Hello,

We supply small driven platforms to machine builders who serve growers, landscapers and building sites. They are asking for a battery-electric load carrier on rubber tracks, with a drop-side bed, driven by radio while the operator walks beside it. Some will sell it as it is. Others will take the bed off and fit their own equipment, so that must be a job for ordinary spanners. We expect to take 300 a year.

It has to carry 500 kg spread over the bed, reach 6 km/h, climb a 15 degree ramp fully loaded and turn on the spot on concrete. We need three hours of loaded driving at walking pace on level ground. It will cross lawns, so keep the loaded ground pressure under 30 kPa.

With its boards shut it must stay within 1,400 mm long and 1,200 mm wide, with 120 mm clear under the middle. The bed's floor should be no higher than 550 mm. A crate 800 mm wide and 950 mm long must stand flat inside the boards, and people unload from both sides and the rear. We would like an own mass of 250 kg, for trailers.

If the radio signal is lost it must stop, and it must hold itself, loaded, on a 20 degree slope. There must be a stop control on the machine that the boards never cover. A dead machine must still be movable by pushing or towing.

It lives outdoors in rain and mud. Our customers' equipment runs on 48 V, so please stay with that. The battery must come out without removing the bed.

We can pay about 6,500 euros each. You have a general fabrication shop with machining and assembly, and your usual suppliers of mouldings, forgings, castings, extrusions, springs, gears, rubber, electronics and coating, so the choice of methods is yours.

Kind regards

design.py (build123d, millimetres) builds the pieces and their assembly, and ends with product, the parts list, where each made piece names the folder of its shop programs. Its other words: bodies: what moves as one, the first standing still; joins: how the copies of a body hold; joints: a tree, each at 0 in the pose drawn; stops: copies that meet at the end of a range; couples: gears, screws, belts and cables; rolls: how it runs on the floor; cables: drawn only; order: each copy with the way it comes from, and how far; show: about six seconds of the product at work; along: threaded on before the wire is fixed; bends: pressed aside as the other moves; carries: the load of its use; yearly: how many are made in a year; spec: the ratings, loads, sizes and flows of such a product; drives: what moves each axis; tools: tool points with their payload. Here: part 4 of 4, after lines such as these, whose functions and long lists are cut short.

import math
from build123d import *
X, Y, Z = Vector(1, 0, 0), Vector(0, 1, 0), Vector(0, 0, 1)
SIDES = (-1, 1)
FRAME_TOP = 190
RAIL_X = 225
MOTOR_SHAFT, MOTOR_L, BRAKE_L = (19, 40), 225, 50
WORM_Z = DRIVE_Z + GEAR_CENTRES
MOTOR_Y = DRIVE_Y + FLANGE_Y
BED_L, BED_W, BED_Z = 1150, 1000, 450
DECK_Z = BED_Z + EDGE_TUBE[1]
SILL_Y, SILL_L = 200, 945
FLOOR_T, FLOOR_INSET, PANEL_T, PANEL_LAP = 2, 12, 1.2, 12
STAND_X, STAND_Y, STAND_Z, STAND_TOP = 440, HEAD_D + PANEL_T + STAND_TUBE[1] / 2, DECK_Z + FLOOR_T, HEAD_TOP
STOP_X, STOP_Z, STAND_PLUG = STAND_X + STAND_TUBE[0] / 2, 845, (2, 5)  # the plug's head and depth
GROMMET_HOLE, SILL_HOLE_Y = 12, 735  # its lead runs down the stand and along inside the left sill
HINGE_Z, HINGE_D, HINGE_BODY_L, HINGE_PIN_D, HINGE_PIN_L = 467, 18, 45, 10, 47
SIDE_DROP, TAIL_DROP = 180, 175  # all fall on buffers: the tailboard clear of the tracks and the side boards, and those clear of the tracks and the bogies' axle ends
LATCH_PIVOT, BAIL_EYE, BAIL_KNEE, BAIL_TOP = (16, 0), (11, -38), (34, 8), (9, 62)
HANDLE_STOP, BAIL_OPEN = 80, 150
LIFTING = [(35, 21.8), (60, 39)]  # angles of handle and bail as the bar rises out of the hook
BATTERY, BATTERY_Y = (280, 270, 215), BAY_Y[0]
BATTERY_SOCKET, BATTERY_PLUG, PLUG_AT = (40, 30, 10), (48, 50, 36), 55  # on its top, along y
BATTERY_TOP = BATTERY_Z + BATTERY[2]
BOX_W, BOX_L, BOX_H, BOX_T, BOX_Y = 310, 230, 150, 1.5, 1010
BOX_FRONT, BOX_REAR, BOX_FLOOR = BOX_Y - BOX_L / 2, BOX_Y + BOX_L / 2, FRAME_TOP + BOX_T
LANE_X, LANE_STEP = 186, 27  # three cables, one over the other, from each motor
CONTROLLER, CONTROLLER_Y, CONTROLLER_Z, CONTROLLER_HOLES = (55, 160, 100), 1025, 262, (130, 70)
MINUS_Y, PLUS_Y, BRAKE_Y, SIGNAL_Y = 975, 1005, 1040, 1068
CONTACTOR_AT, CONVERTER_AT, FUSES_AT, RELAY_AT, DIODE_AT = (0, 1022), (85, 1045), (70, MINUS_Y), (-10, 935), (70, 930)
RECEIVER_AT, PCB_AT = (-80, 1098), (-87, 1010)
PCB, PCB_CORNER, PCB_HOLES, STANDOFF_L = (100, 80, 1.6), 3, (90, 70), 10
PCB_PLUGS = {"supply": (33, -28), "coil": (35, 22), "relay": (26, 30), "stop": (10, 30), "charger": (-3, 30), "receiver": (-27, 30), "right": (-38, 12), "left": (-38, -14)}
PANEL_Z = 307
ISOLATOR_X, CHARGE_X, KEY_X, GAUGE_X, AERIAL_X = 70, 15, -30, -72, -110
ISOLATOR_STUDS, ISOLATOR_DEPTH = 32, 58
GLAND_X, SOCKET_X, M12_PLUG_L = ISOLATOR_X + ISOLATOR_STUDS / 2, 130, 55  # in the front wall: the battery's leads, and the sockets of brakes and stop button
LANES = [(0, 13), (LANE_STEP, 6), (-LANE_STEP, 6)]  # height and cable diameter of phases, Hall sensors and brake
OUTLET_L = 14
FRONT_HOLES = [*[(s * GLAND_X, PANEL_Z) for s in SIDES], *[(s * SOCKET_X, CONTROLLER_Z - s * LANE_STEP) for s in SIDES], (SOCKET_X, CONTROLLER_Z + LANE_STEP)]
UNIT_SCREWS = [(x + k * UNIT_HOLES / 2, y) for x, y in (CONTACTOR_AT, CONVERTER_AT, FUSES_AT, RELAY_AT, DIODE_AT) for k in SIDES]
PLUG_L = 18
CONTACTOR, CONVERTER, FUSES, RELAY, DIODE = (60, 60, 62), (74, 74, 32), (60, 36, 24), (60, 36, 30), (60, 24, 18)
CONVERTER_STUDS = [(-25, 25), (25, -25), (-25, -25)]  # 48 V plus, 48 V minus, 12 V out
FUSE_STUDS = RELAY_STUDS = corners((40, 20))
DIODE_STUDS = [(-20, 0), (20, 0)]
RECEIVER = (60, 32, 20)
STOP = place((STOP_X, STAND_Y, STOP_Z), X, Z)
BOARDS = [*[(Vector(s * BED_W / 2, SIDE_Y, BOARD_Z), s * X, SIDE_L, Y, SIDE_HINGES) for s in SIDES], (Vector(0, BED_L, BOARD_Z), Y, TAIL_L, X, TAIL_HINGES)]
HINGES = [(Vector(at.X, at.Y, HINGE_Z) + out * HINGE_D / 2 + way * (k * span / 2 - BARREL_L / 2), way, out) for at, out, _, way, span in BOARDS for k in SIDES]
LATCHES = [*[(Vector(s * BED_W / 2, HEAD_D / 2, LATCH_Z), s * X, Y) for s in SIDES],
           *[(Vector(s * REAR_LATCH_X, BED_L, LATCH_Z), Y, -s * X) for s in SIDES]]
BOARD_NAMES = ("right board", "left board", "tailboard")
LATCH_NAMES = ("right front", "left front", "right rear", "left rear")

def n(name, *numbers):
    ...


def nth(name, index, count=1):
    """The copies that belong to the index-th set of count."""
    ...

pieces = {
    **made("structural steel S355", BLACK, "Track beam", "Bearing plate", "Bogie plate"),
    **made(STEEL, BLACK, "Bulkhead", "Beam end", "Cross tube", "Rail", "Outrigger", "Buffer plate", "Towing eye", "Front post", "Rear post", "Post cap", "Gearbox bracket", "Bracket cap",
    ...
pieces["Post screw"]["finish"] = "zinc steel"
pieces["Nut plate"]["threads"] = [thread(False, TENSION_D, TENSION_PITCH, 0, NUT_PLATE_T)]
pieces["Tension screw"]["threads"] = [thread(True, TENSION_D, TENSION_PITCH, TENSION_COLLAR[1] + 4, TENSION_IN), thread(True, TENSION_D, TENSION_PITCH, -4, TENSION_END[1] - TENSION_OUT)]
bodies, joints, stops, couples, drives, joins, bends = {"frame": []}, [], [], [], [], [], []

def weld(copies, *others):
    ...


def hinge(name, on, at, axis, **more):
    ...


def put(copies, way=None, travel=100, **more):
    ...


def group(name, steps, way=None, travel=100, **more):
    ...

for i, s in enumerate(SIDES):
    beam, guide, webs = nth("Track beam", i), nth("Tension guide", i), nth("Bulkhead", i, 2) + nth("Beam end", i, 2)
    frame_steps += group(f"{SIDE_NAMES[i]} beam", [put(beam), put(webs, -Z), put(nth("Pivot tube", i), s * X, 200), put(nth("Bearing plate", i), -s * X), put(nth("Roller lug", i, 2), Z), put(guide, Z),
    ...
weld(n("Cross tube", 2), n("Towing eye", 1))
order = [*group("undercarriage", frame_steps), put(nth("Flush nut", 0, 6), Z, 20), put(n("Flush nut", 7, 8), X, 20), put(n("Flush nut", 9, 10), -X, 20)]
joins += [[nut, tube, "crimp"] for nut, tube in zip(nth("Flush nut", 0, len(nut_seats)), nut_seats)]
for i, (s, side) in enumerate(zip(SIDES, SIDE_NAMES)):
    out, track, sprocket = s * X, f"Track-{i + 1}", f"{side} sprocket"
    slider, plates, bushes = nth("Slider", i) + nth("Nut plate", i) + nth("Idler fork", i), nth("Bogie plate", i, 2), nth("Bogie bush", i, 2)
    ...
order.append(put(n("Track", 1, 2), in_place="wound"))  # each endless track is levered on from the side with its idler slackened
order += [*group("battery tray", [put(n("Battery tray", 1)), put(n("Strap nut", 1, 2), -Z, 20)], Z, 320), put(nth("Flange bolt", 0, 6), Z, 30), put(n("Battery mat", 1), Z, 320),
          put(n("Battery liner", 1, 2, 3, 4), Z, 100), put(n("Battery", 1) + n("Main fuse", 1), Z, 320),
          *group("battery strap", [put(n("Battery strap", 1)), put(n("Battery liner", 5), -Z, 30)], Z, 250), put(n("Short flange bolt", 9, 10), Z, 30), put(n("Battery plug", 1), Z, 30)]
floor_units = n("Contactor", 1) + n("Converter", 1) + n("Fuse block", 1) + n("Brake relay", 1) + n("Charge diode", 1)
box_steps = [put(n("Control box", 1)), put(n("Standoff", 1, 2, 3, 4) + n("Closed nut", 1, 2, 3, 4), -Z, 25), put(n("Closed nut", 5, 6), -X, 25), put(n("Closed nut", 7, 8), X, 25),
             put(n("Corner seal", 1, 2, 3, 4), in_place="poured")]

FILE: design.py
for i, s in enumerate(SIDES):
    box_steps += [put(nth("Controller gasket", i), s * X, 10), put(nth("Motor controller", i), s * X, 30), put(nth("Controller screw", i, 4), path=[list(-s * X * 35), [0, 0, 160]])]
    order += [put(nth("Cable cleat", i), -s * X, 20), put(nth("Flange bolt", i + 3, 2), -s * X, 40)]
box_steps += [put(nth("Sealing ring M16", 0, 5) + n("Sealing ring M22", 3), -Y, 10), put(n("Sealing ring M22", 1, 2) + n("Sealing ring M20", 1) + n("Aerial seal", 1), Y, 10),
              put(n("Gland M16", 1, 2) + n("Brake socket", 1, 2) + n("Stop socket", 1), -Y, 20), put(nth("Lock nut M16", 0, 5), Y, 15),
              put(n("Charge gauge", 1) + n("Key switch", 1) + n("Aerial", 1), Y, 20), put(n("Charging socket", 1) + n("Charging cap", 1), Y, 20),
              put(n("Panel nut", 1, 2) + n("Lock nut M20", 1) + n("Aerial nut", 1), -Y, 20), put(n("Isolator", 1), -Y, 30), put(n("Panel nut", 3), Y, 20), put(n("Isolator knob", 1), Y, 20),
              put(floor_units, path=[[0, 0, 5], [0, -16, 0], [0, 0, 160]]), put(nth("Unit screw", 0, len(UNIT_SCREWS)), -Z, 20),
              put(n("Receiver", 1), path=[[0, 0, 5], [0, -16, 0], [0, 0, 160]]), put(n("Interface board", 1), Z, 160),
              put(n("Board screw", 1, 2, 3, 4), Z, 160), put(n("Key contacts", 1), -Y, 20)]
order += [*group("control box", box_steps, path=[[0, 0, 5], [0, 300, 0]]), put(n("Short flange bolt", 1, 2, 3, 4), -Z, 50), put(n("Brake plug", 1, 2) + n("Stop plug", 1), -Y, 15),
          *group("lid", [put(n("Box lid", 1)), put(n("Lid gasket", 1), -Z, 40)], path=[[0, 0, 25], [0, 300, 0]]),
          put(n("Short flange bolt", 5, 6), -X, 20), put(n("Short flange bolt", 7, 8), X, 20), put(n("Buffer", 1, 2), Y, 40)]
joins += [[c, seat, how] for copies, seat, how in (
    (n("Standoff", 1, 2, 3, 4), "Control box-1", "press"), (n("Strap nut", 1, 2), "Battery tray-1", "press"), (nth("Closed nut", 0, 8), "Control box-1", "crimp"),
    (n("Corner seal", 1, 2, 3, 4), "Control box-1", "glue"), (n("Lid gasket", 1), "Box lid-1", "glue"),
    (n("Battery mat", 1) + n("Battery liner", 1, 2, 3, 4), "Battery tray-1", "glue"), (n("Battery liner", 5), "Battery strap-1", "glue"),
    (n("Receiver", 1), "Control box-1", "glue"),  # on double-sided foam tape
    (n("Isolator knob", 1), "Isolator-1", "press"),
    (n("Grommet", 1), "Floor-1", "snap"), (n("Grommet", 2), "Sill-2", "snap"), (n("Stand plug", 1), "Stop stand-1", "press"),
    (n("Charging cap", 1), "Charging socket-1", "press"), (n("Battery plug", 1), "Battery-1", "press"),
) for c in copies]
bodies["stop button"] = n("Stop button head", 1)
joints.append({"name": "stop button", "type": "slide", "on": "frame", "moves": "stop button", "at": list(STOP.position), "axis": list(-X), "range": [0, 5]})

# Bed: MIG welded, its sheets stitched
hoop_posts, bed_sides, bearers = n("Right hoop post", 1) + n("Left hoop post", 1), n("Bed side", 1, 2), n("Bearer", 1, 2, 3)
weld(bed_sides, n("Bed end", 1, 2), bearers, n("Floor", 1))
weld(bearers, n("Sill", 1, 2), n("Floor", 1))
weld(n("Bed end", 1), hoop_posts, n("Head rail", 1), n("Floor", 1))
weld(n("Bed end", 2), n("Hinge pin", 5, 6), n("Sill", 1, 2), n("Floor", 1))
weld(n("Trimmer", 1, 3), n("Bearer", 2, 3), n("Floor", 1))
weld(n("Trimmer", 2, 4), n("Bearer", 3), n("Bed end", 2), n("Floor", 1))
weld(n("Hatch", 1), n("Hatch rib", 1, 2))
weld(n("Stop stand", 1), n("Floor", 1), n("Head panel", 1))
weld(n("Head rail", 1, 2), hoop_posts, n("Head rib", 1, 2))
weld(n("Head panel", 1), hoop_posts, n("Head rail", 1, 2), n("Head rib", 1, 2))
for i in range(2):
    weld(nth("Sill", i), n("Bed pad", i + 1, i + 3), nth("Trimmer", i, 2))
    weld(nth("Hoop corner", i), [hoop_posts[i]], n("Hoop top", 1))
    weld([hoop_posts[i]], nth("Latch lug", i), nth("Latch hook", i))
    weld(nth("Bed side", i), nth("Hinge pin", i, 2), nth("Buffer arm", i))
    weld(nth("Buffer arm", i), nth("Side buffer plate", i))
joins += [[c, "Right hoop post-1", "crimp"] for c in n("Rivet nut", 1, 2, 3)]
joins += [[nut, tube, "crimp"] for nut, tube in zip(n("Hatch nut", 1, 2, 3, 4), n("Trimmer", 1, 2, 3, 4))]
order += group("bed", [put(n("Bed end", 1)), put(bed_sides, Z), put(n("Bed end", 2) + bearers, Z), put(n("Sill", 1, 2), -Z), put(n("Bed pad", 1, 2, 3, 4), -Z), put(n("Buffer arm", 1, 2), -Z), put(n("Side buffer plate", 1), -X), put(n("Side buffer plate", 2), X), put(n("Trimmer", 1, 2, 3, 4), Z),
                       *[put(nth("Hinge pin", i, 2), board[1]) for i, board in enumerate(BOARDS)], put(n("Floor", 1), Z),
                       put(hoop_posts, Z), put(n("Head rail", 1, 2), -Y), put(n("Head rib", 1, 2), -Y), put(n("Hoop corner", 1, 2), -Y), put(n("Hoop top", 1), -Y),
                       put(n("Head panel", 1), Y), put(n("Stop stand", 1), Y), put(n("Latch lug", 1) + n("Latch hook", 1), -X), put(n("Latch lug", 2) + n("Latch hook", 2), X)], Z, 150)
order += [put(nth(name, i, 2) + nth(name, i + 2, 2), path=[[0, 0, -drop], [350 * s, 0, 0]]) for i, s in enumerate(SIDES) for name, drop in (("Bed washer", 5), ("Bed bolt", 26))]
order += [put(n("Buffer", 3), -X, 40), put(n("Buffer", 4), X, 40), put(n("Rivet nut", 1, 2, 3), -Y, 30), put(n("Post screw", 1, 2, 3), -Y, 30),
          put(n("Hatch nut", 1, 2, 3, 4), Z, 20), *group("hatch", [put(n("Hatch", 1)), put(n("Hatch rib", 1, 2), -Z)], Z), put(n("Hatch screw", 1, 2, 3, 4), Z, 30),
          put(n("Grommet", 1, 2), -Z, 20), put(n("Sealing ring M22", 4), X, 10), put(n("Stop button body", 1) + n("Stop button head", 1), X, 20),
          put(n("Panel nut", 4), path=[[-14, 0, 0], [0, 0, 60]]), put(n("Stop contacts", 1), path=[[-3, 0, 0], [0, 0, 60]]), put(n("Stand plug", 1), Z, 20)]

# Boards and latches
for i, (name, board) in enumerate(zip(BOARD_NAMES, BOARDS)):
    _, out, _, way, _ = board
    tail = name == "tailboard"
    rails, skin = (n("Tail rail", 1, 2), n("Tail panel", 1)) if tail else (nth("Side rail", i, 2), nth("Side panel", i))
    stiles, ribs, straps, barrels = nth("Board stile", i, 2), n("Board rib", 3, 4) if tail else nth("Board rib", i), nth("Hinge strap", i, 2), nth("Hinge barrel", i, 2)
    caught = (3, 4) if tail else (i + 1,)
    gussets = n("Latch gusset", *caught)
    ropes, catch = ([], []) if tail else (nth("Rope hook", i, 2), nth("Latch lug", i + 2) + nth("Latch hook", i + 2))
    bodies[name] = rails + stiles + ribs + skin + straps + barrels + gussets + ropes + catch
    weld(rails + stiles + ribs, skin)
    weld(rails, stiles, ribs)
    weld(rails[:1], straps)
    weld(rails[1:], gussets, ropes)
    weld(stiles[1:], catch)
    joins += [[a, b, "weld"] for a, b in (*zip(straps, barrels), *zip(gussets, stiles))]
    at, axis = HINGES[2 * i][0], Z.cross(out)
    # The tailboard's gussets also tie the side boards' rear ends, so it opens first.
    freed = {f"{latch} bail": BAIL_OPEN for latch in LATCH_NAMES[2:]} | ({} if tail else {"tailboard": 90, f"{LATCH_NAMES[i]} bail": BAIL_OPEN})
    drop = TAIL_DROP if tail else SIDE_DROP
    hinge(name, "frame", at, axis, range=[0, drop], after=freed, holds_by=[f"Latch bail-{caught[0]}", gussets[0]])
    stops += [{"joint": name, "at": 0, "between": [gussets[0], "Board stile-2" if tail else hoop_posts[i]]},
              {"joint": name, "at": drop, "between": [ribs[0], "Buffer-1" if tail else f"Buffer-{i + 3}"]}]
    steps = [put(rails[:1]), put(stiles + ribs, out), put(rails[1:], out), put(skin, -out), put(straps + gussets + ropes, out), put(barrels, -Z)]
    steps += [put(catch, Y)] if catch else []
    swing = {"at": list(at), "axis": list(axis), "angle": 90}
    order += group(name, steps, turn=swing, path=[list(way * (HINGE_PIN_L + 2)), list(out * 100)]) + [put(nth("Hinge clip", i, 2), out, 20)]
    joins += [[clip, pin, "snap"] for clip, pin in zip(nth("Hinge clip", i, 2), nth("Hinge pin", i, 2))]
for i, (name, (at, out, _)) in enumerate(zip(LATCH_NAMES, LATCHES)):
    handle, bail, axis = nth("Latch handle", i), nth("Latch bail", i), out.cross(Z)
    bodies |= {f"{name} handle": handle + nth("Handle rivet", i) + nth("Bail rivet", i), f"{name} bail": bail}
    # Shut, the stretched bail holds the handle past centre, its tail on the post. The handle lifts first; its range is given with the bail swung clear
    hinge(f"{name} handle", "frame" if i < 2 else BOARD_NAMES[i - 2], at + out * LATCH_PIVOT[0], axis, range=[0, HANDLE_STOP], after={f"{name} bail": HANDLE_STOP + 20}, holds_by="hand")
    bends.append(bail + nth("Latch hook", i))
    hinge(f"{name} bail", f"{name} handle", at + out * BAIL_EYE[0] + Z * BAIL_EYE[1], -axis, slack=True)
    order += [put(handle, out, 50), put(nth("Handle rivet", i), axis, 30), put(bail, path=[[0, 0, 7], list(out * 50)]), put(nth("Bail rivet", i), axis, 40)]


def lead(d, finish, *points):
    """A cable along straight runs, with its corners rounded to a little over three diameters."""
    points = [Vector(p) for p in points]
    ways = [(b - a).normalized() for a, b in zip(points, points[1:])]
    through = [(points[0], ways[0])]
    for corner, before, after in zip(points[1:], ways, ways[1:]):
        back = 3.5 * d * math.tan(math.radians(before.get_angle(after)) / 2)
        back = max(back, 1.5 * d)
        through += [(corner - before * back, before), (corner + after * back, after)]
    return {"d": d, "finish": f"{finish} rubber", "through": [["frame", list(p), list(way)] for p, way in through + [(points[-1], ways[-1])]]}


def plug(name, z=FRAME_TOP + STANDOFF_L + PCB[2]):
    return PCB_AT[0] + PCB_PLUGS[name][0], PCB_AT[1] + PCB_PLUGS[name][1], z


def terminal(unit, size, stud, z=None):
    return unit[0] + stud[0], unit[1] + stud[1], z or BOX_FLOOR + size[2] + 4


def fuse(k, z=None):
    return terminal(FUSES_AT, FUSES, FUSE_STUDS[k], z)


def converter(k, z=None):
    return terminal(CONVERTER_AT, CONVERTER, CONVERTER_STUDS[k], z)


def relay(k, z=None):
    return terminal(RELAY_AT, RELAY, RELAY_STUDS[k], z)


def diode(k, z=None):
    return terminal(DIODE_AT, DIODE, DIODE_STUDS[k], z)


def motor_run(side, height):
    """From a motor's outlet through the cleat, and in a bow past the battery's strap, which gives the plug its slack."""
    x, rise = side * LANE_X, side * height
    return [(x, MOTOR_Y + MOTOR_L + BRAKE_L + OUTLET_L, WORM_Z + rise), (x, 540, WORM_Z + rise), (x + side * LANE_BOW, BATTERY_Y, (WORM_Z + CONTROLLER_Z) / 2 + rise), (x, 765, CONTROLLER_Z + rise)]

# Supply rails
#   48 V, 70 A running, which the two controllers limit to 100 A: battery, 100 A fuse, isolator, contactor, both controllers, in 16 mm2.
#   48 V, 10 A: from the isolator through a fuse and the key switch to converter and gauge; from the charging socket through a diode and a fuse to the battery, so that its pins are dead.
#   12 V, 5 A: converter to interface board, and from there through two timers, which the stop chain holds on, to the coils of contactor (0.5 A) and brake relay (0.1 A).
#   5 V, 0.1 A: the board's regulator feeds its microcontroller and the receiver.
# Each controller drives its motor by a 3 x 6 mm2 cable, reads its Hall sensors and thermistor by a six-core cable, and takes speed and direction from the board.
# It lifts its brake by two cores of a four-core cable, through one contact of the brake relay; the other two, on pins 3 and 4 of the plug, reach the hand release's contact.
# The stop chain is the receiver's stop relay, the charging socket's contact, the contacts of both hand releases, and the stop button, which has one contact for each timer.
# When it opens, both controllers' stop inputs, which hang on it through the board, slow the motors at 12 N m at most. After 1.5 s two timers on the board, one for each coil, let go:
# the contactor cuts both drives and the relay cuts both brakes' current, whatever the microcontroller does and even while the motors generate.
LANE_BOW, STUD_X, BLOCK_X = 16, BOX_W / 2 - 14, BOX_W / 2 - 10
CHAIN_X, CHAIN_PIN, NEXT_PIN = CHARGE_X - 4, 4, 2.5 * X  # the stop chain's pins, over and under each socket's middle; the pitch of the board's plugs
FEED_Y, CONTACTS_Y, SOCKET_Y, PLUG_Y = 2 * CONTACTOR_AT[1] - PLUS_Y, BOX_REAR - 47, BOX_FRONT + 13, BOX_FRONT - M12_PLUG_L
ISOLATOR_Y, ISOLATOR_OUT, DEVICE_Y = BOX_REAR - ISOLATOR_DEPTH, ISOLATOR_X - ISOLATOR_STUDS / 2, BOX_REAR - 13
RECEIVER_TOP, SILL_RUN = BOX_FLOOR + RECEIVER[2], BED_Z - 12
LEAD_Y, LEAD_Z = BATTERY_Y + PLUG_AT + BATTERY_PLUG[1] / 2, BATTERY_TOP + (BATTERY_SOCKET[2] + BATTERY_PLUG[2]) / 2
BATTERY_RUNS = [[(12 * s, LEAD_Y, LEAD_Z), (12 * s, 775, LEAD_Z), (s * GLAND_X, 840, PANEL_Z)] for s in SIDES]
(_, RIGHT_Z), (_, LEFT_Z), (_, STOP_SOCKET_Z) = FRONT_HOLES[2:]
cables = [
    lead(8, "red", *BATTERY_RUNS[1], (GLAND_X, ISOLATOR_Y, PANEL_Z)),
    lead(8, "black", *BATTERY_RUNS[0], (-GLAND_X, 930, PANEL_Z), (-STUD_X, MINUS_Y - 4, CONTROLLER_Z + 4)),
    lead(8, "black", (-STUD_X, MINUS_Y, CONTROLLER_Z), (STUD_X, MINUS_Y, CONTROLLER_Z)),
    lead(8, "red", (ISOLATOR_OUT, ISOLATOR_Y, PANEL_Z), (ISOLATOR_OUT, FEED_Y - 4, PANEL_Z), (5, FEED_Y, CONTROLLER_Z + 4)),
    *[lead(8, "red", (5 * s, PLUS_Y, CONTROLLER_Z), (s * STUD_X, PLUS_Y, CONTROLLER_Z)) for s in SIDES],
    *[lead(d, "black", *motor_run(s, h), (s * LANE_X, CONTROLLER_Y - CONTROLLER[1] / 2 - PLUG_L, CONTROLLER_Z + s * h)) for s in SIDES for h, d in LANES[:2]],
    *[lead(d, "black", *motor_run(s, h), (s * SOCKET_X, 815, CONTROLLER_Z + s * h), (s * SOCKET_X, PLUG_Y, CONTROLLER_Z + s * h)) for s in SIDES for h, d in LANES[2:]],
    lead(6, "yellow", (STAND_X, STAND_Y, STOP_Z - 10), (STAND_X, STAND_Y, BED_Z + 10), (RAIL_X, SILL_Y - 50, SILL_RUN), (RAIL_X, SILL_HOLE_Y, SILL_RUN), (RAIL_X, SILL_HOLE_Y, 380),
         (SOCKET_X, 810, STOP_SOCKET_Z), (SOCKET_X, PLUG_Y, STOP_SOCKET_Z)),
    lead(4, "yellow", (SOCKET_X, SOCKET_Y, STOP_SOCKET_Z), (SOCKET_X, 950, STOP_SOCKET_Z), plug("stop", STOP_SOCKET_Z), plug("stop")),
    lead(3, "red", (3 - SOCKET_X, SOCKET_Y, RIGHT_Z), (3 - SOCKET_X, relay(0)[1], RIGHT_Z), relay(0, RIGHT_Z), relay(0)),
    lead(3, "red", relay(1), relay(1, 280), (-115, BRAKE_Y - 3, 280), (-128, BRAKE_Y - 3, CONTROLLER_Z), (-BLOCK_X, BRAKE_Y - 3, CONTROLLER_Z)),
    lead(3, "black", (-3 - SOCKET_X, SOCKET_Y, RIGHT_Z), (-3 - SOCKET_X, BRAKE_Y + 3, RIGHT_Z), (-3 - SOCKET_X, BRAKE_Y + 3, CONTROLLER_Z), (-BLOCK_X, BRAKE_Y + 3, CONTROLLER_Z)),
    lead(3, "red", (SOCKET_X - 3, SOCKET_Y, LEFT_Z), (SOCKET_X - 3, relay(2)[1], LEFT_Z), (70, relay(2)[1], 245), relay(2, 245), relay(2)),
    lead(3, "red", relay(3), relay(3, 275), (115, BRAKE_Y - 3, 275), (128, BRAKE_Y - 3, CONTROLLER_Z), (BLOCK_X, BRAKE_Y - 3, CONTROLLER_Z)),
    lead(3, "black", (SOCKET_X + 3, SOCKET_Y, LEFT_Z), (SOCKET_X + 3, BRAKE_Y + 3, LEFT_Z), (SOCKET_X + 3, BRAKE_Y + 3, CONTROLLER_Z), (BLOCK_X, BRAKE_Y + 3, CONTROLLER_Z)),
    lead(3, "red", (0, FEED_Y, BOX_FLOOR + CONTACTOR[2] + 18), (0, FEED_Y, 302), fuse(1, 302), fuse(1)),
    lead(3, "red", fuse(0), fuse(0, PANEL_Z + 14), (KEY_X, CONTACTS_Y - 38, PANEL_Z + 14), (KEY_X, CONTACTS_Y, PANEL_Z + 14)),
    lead(3, "red", (KEY_X + 4, CONTACTS_Y, PANEL_Z - 14), (KEY_X + 4, CONTACTS_Y - 16, PANEL_Z - 14), converter(0, 250), converter(0)),
    lead(3, "red", (KEY_X - 4, CONTACTS_Y, PANEL_Z - 14), (KEY_X - 4, CONTACTS_Y - 16, PANEL_Z - 14), (GAUGE_X + 3, CONTACTS_Y - 16, PANEL_Z), (GAUGE_X + 3, DEVICE_Y, PANEL_Z)),
    lead(3, "black", (GAUGE_X - 3, DEVICE_Y, PANEL_Z), (GAUGE_X - 3, 1020, PANEL_Z), (-STUD_X, MINUS_Y + 4, CONTROLLER_Z + 4)),
    lead(3, "black", converter(1), converter(1, 245), (converter(1)[0], MINUS_Y + 15, 245), (STUD_X, MINUS_Y + 3, CONTROLLER_Z - 3)),
    lead(3, "red", (CHARGE_X + 3, DEVICE_Y, PANEL_Z + 3), (CHARGE_X + 3, 990, PANEL_Z + 3), diode(0, PANEL_Z + 3), diode(0)),
    lead(3, "red", diode(1), diode(1, 236), fuse(2, 236), fuse(2)),
    lead(3, "red", fuse(3), fuse(3, 290), (GLAND_X, 1050, 290), (GLAND_X, ISOLATOR_Y + 3, PANEL_Z - 5)),
    lead(3, "black", (CHARGE_X + 3, DEVICE_Y, PANEL_Z - 3), (CHARGE_X + 3, 1085, PANEL_Z - 3), (100, 1050, 280), (130, 985, 280), (STUD_X + 3, MINUS_Y + 2, CONTROLLER_Z + 5)),
    lead(2, "yellow", plug("charger"), plug("charger", 250), (-70, 1070, 272), (CHAIN_X, 1070, 272), (CHAIN_X, 1092, PANEL_Z - CHAIN_PIN), (CHAIN_X, DEVICE_Y, PANEL_Z - CHAIN_PIN)),
    lead(2, "yellow", (CHAIN_X, DEVICE_Y, PANEL_Z + CHAIN_PIN), (CHAIN_X, 975, PANEL_Z + CHAIN_PIN), (50, 945, 280), (SOCKET_X, 945, LEFT_Z + CHAIN_PIN), (SOCKET_X, SOCKET_Y, LEFT_Z + CHAIN_PIN)),
    lead(2, "yellow", (SOCKET_X, SOCKET_Y, LEFT_Z - CHAIN_PIN), (SOCKET_X, 918, LEFT_Z - CHAIN_PIN), (-SOCKET_X, 918, RIGHT_Z - CHAIN_PIN), (-SOCKET_X, SOCKET_Y, RIGHT_Z - CHAIN_PIN)),
    lead(2, "yellow", (-SOCKET_X, SOCKET_Y, RIGHT_Z + CHAIN_PIN), (-SOCKET_X, 930, RIGHT_Z + CHAIN_PIN), (-SOCKET_X, 975, 320), NEXT_PIN + plug("charger", 320), NEXT_PIN + plug("charger")),
    lead(4, "grey", converter(2), converter(2, 244), (40, plug("supply")[1], 244), plug("supply", 244), plug("supply")),
    lead(4, "grey", plug("coil"), plug("coil", 230), (-CONTACTOR[0] / 2, plug("coil")[1], 230)),
    lead(4, "grey", plug("relay"), plug("relay", 235), (-75, 960, 235), (-65, RELAY_AT[1], 210), (RELAY_AT[0] - RELAY[0] / 2, RELAY_AT[1], 210)),
    lead(4, "grey", plug("receiver"), plug("receiver", 228), (*RECEIVER_AT, 228), (*RECEIVER_AT, RECEIVER_TOP)),
    lead(4, "grey", plug("right"), plug("right", 235), (-122, SIGNAL_Y, CONTROLLER_Z), (-BLOCK_X, SIGNAL_Y, CONTROLLER_Z)),
    lead(4, "grey", plug("left"), plug("left", 244), (-100, 1060, 240), (100, 1060, 240), (122, SIGNAL_Y, CONTROLLER_Z), (BLOCK_X, SIGNAL_Y, CONTROLLER_Z)),
    lead(2, "black", (RECEIVER_AT[0] - RECEIVER[0] / 2, RECEIVER_AT[1], RECEIVER_TOP - 5), (-122, RECEIVER_AT[1], RECEIVER_TOP - 5), (AERIAL_X, RECEIVER_AT[1], PANEL_Z), (AERIAL_X, BOX_REAR - 9, PANEL_Z)),
]

show = [{"move": {"right sprocket": 720, "left sprocket": 720}, "seconds": 3},
        *[{"move": {f"{latch} {part}": angle for latch in LATCH_NAMES for part, angle in zip(("handle", "bail"), angles)}, "seconds": 0.25} for angles in LIFTING],
        {"move": {f"{latch} bail": BAIL_OPEN for latch in LATCH_NAMES}, "seconds": 0.4},
        {"move": {f"{latch} handle": 0 for latch in LATCH_NAMES}, "seconds": 0.3},
        {"move": {"tailboard": TAIL_DROP}, "seconds": 1},
        {"move": {"right board": 180, "left board": 180}, "seconds": 1}]

product = {
    "name": "Remote-controlled rubber-track carrier",
    "yearly": 300,
    "pieces": pieces,
    "bodies": bodies,
    "joins": joins,
    "joints": joints,
    "stops": stops,
    "couples": couples,
    "bends": bends,
    "drives": drives,
    # All eight road wheels roll on the tracks, and the tracks on the floor
    "rolls": {"along": [0, -1, 0], "wheels": [["right front wheel", "Road wheel-1"], ["left front wheel", "Road wheel-3"]], "driven_by": "right front wheel"},
    "tools": [{"on": "Hatch-1", "at": [0, BED_L / 2, DECK_Z + FLOOR_T], "payload_kg": 500}],
    "carries": [{"on": ["Floor-1", "Hatch-1"], "newtons": 4905}],
    "cables": cables,
    "order": order,
    "show": show,
    "spec": {"grams": 250000, "volts": 48, "watts": 3000},
}
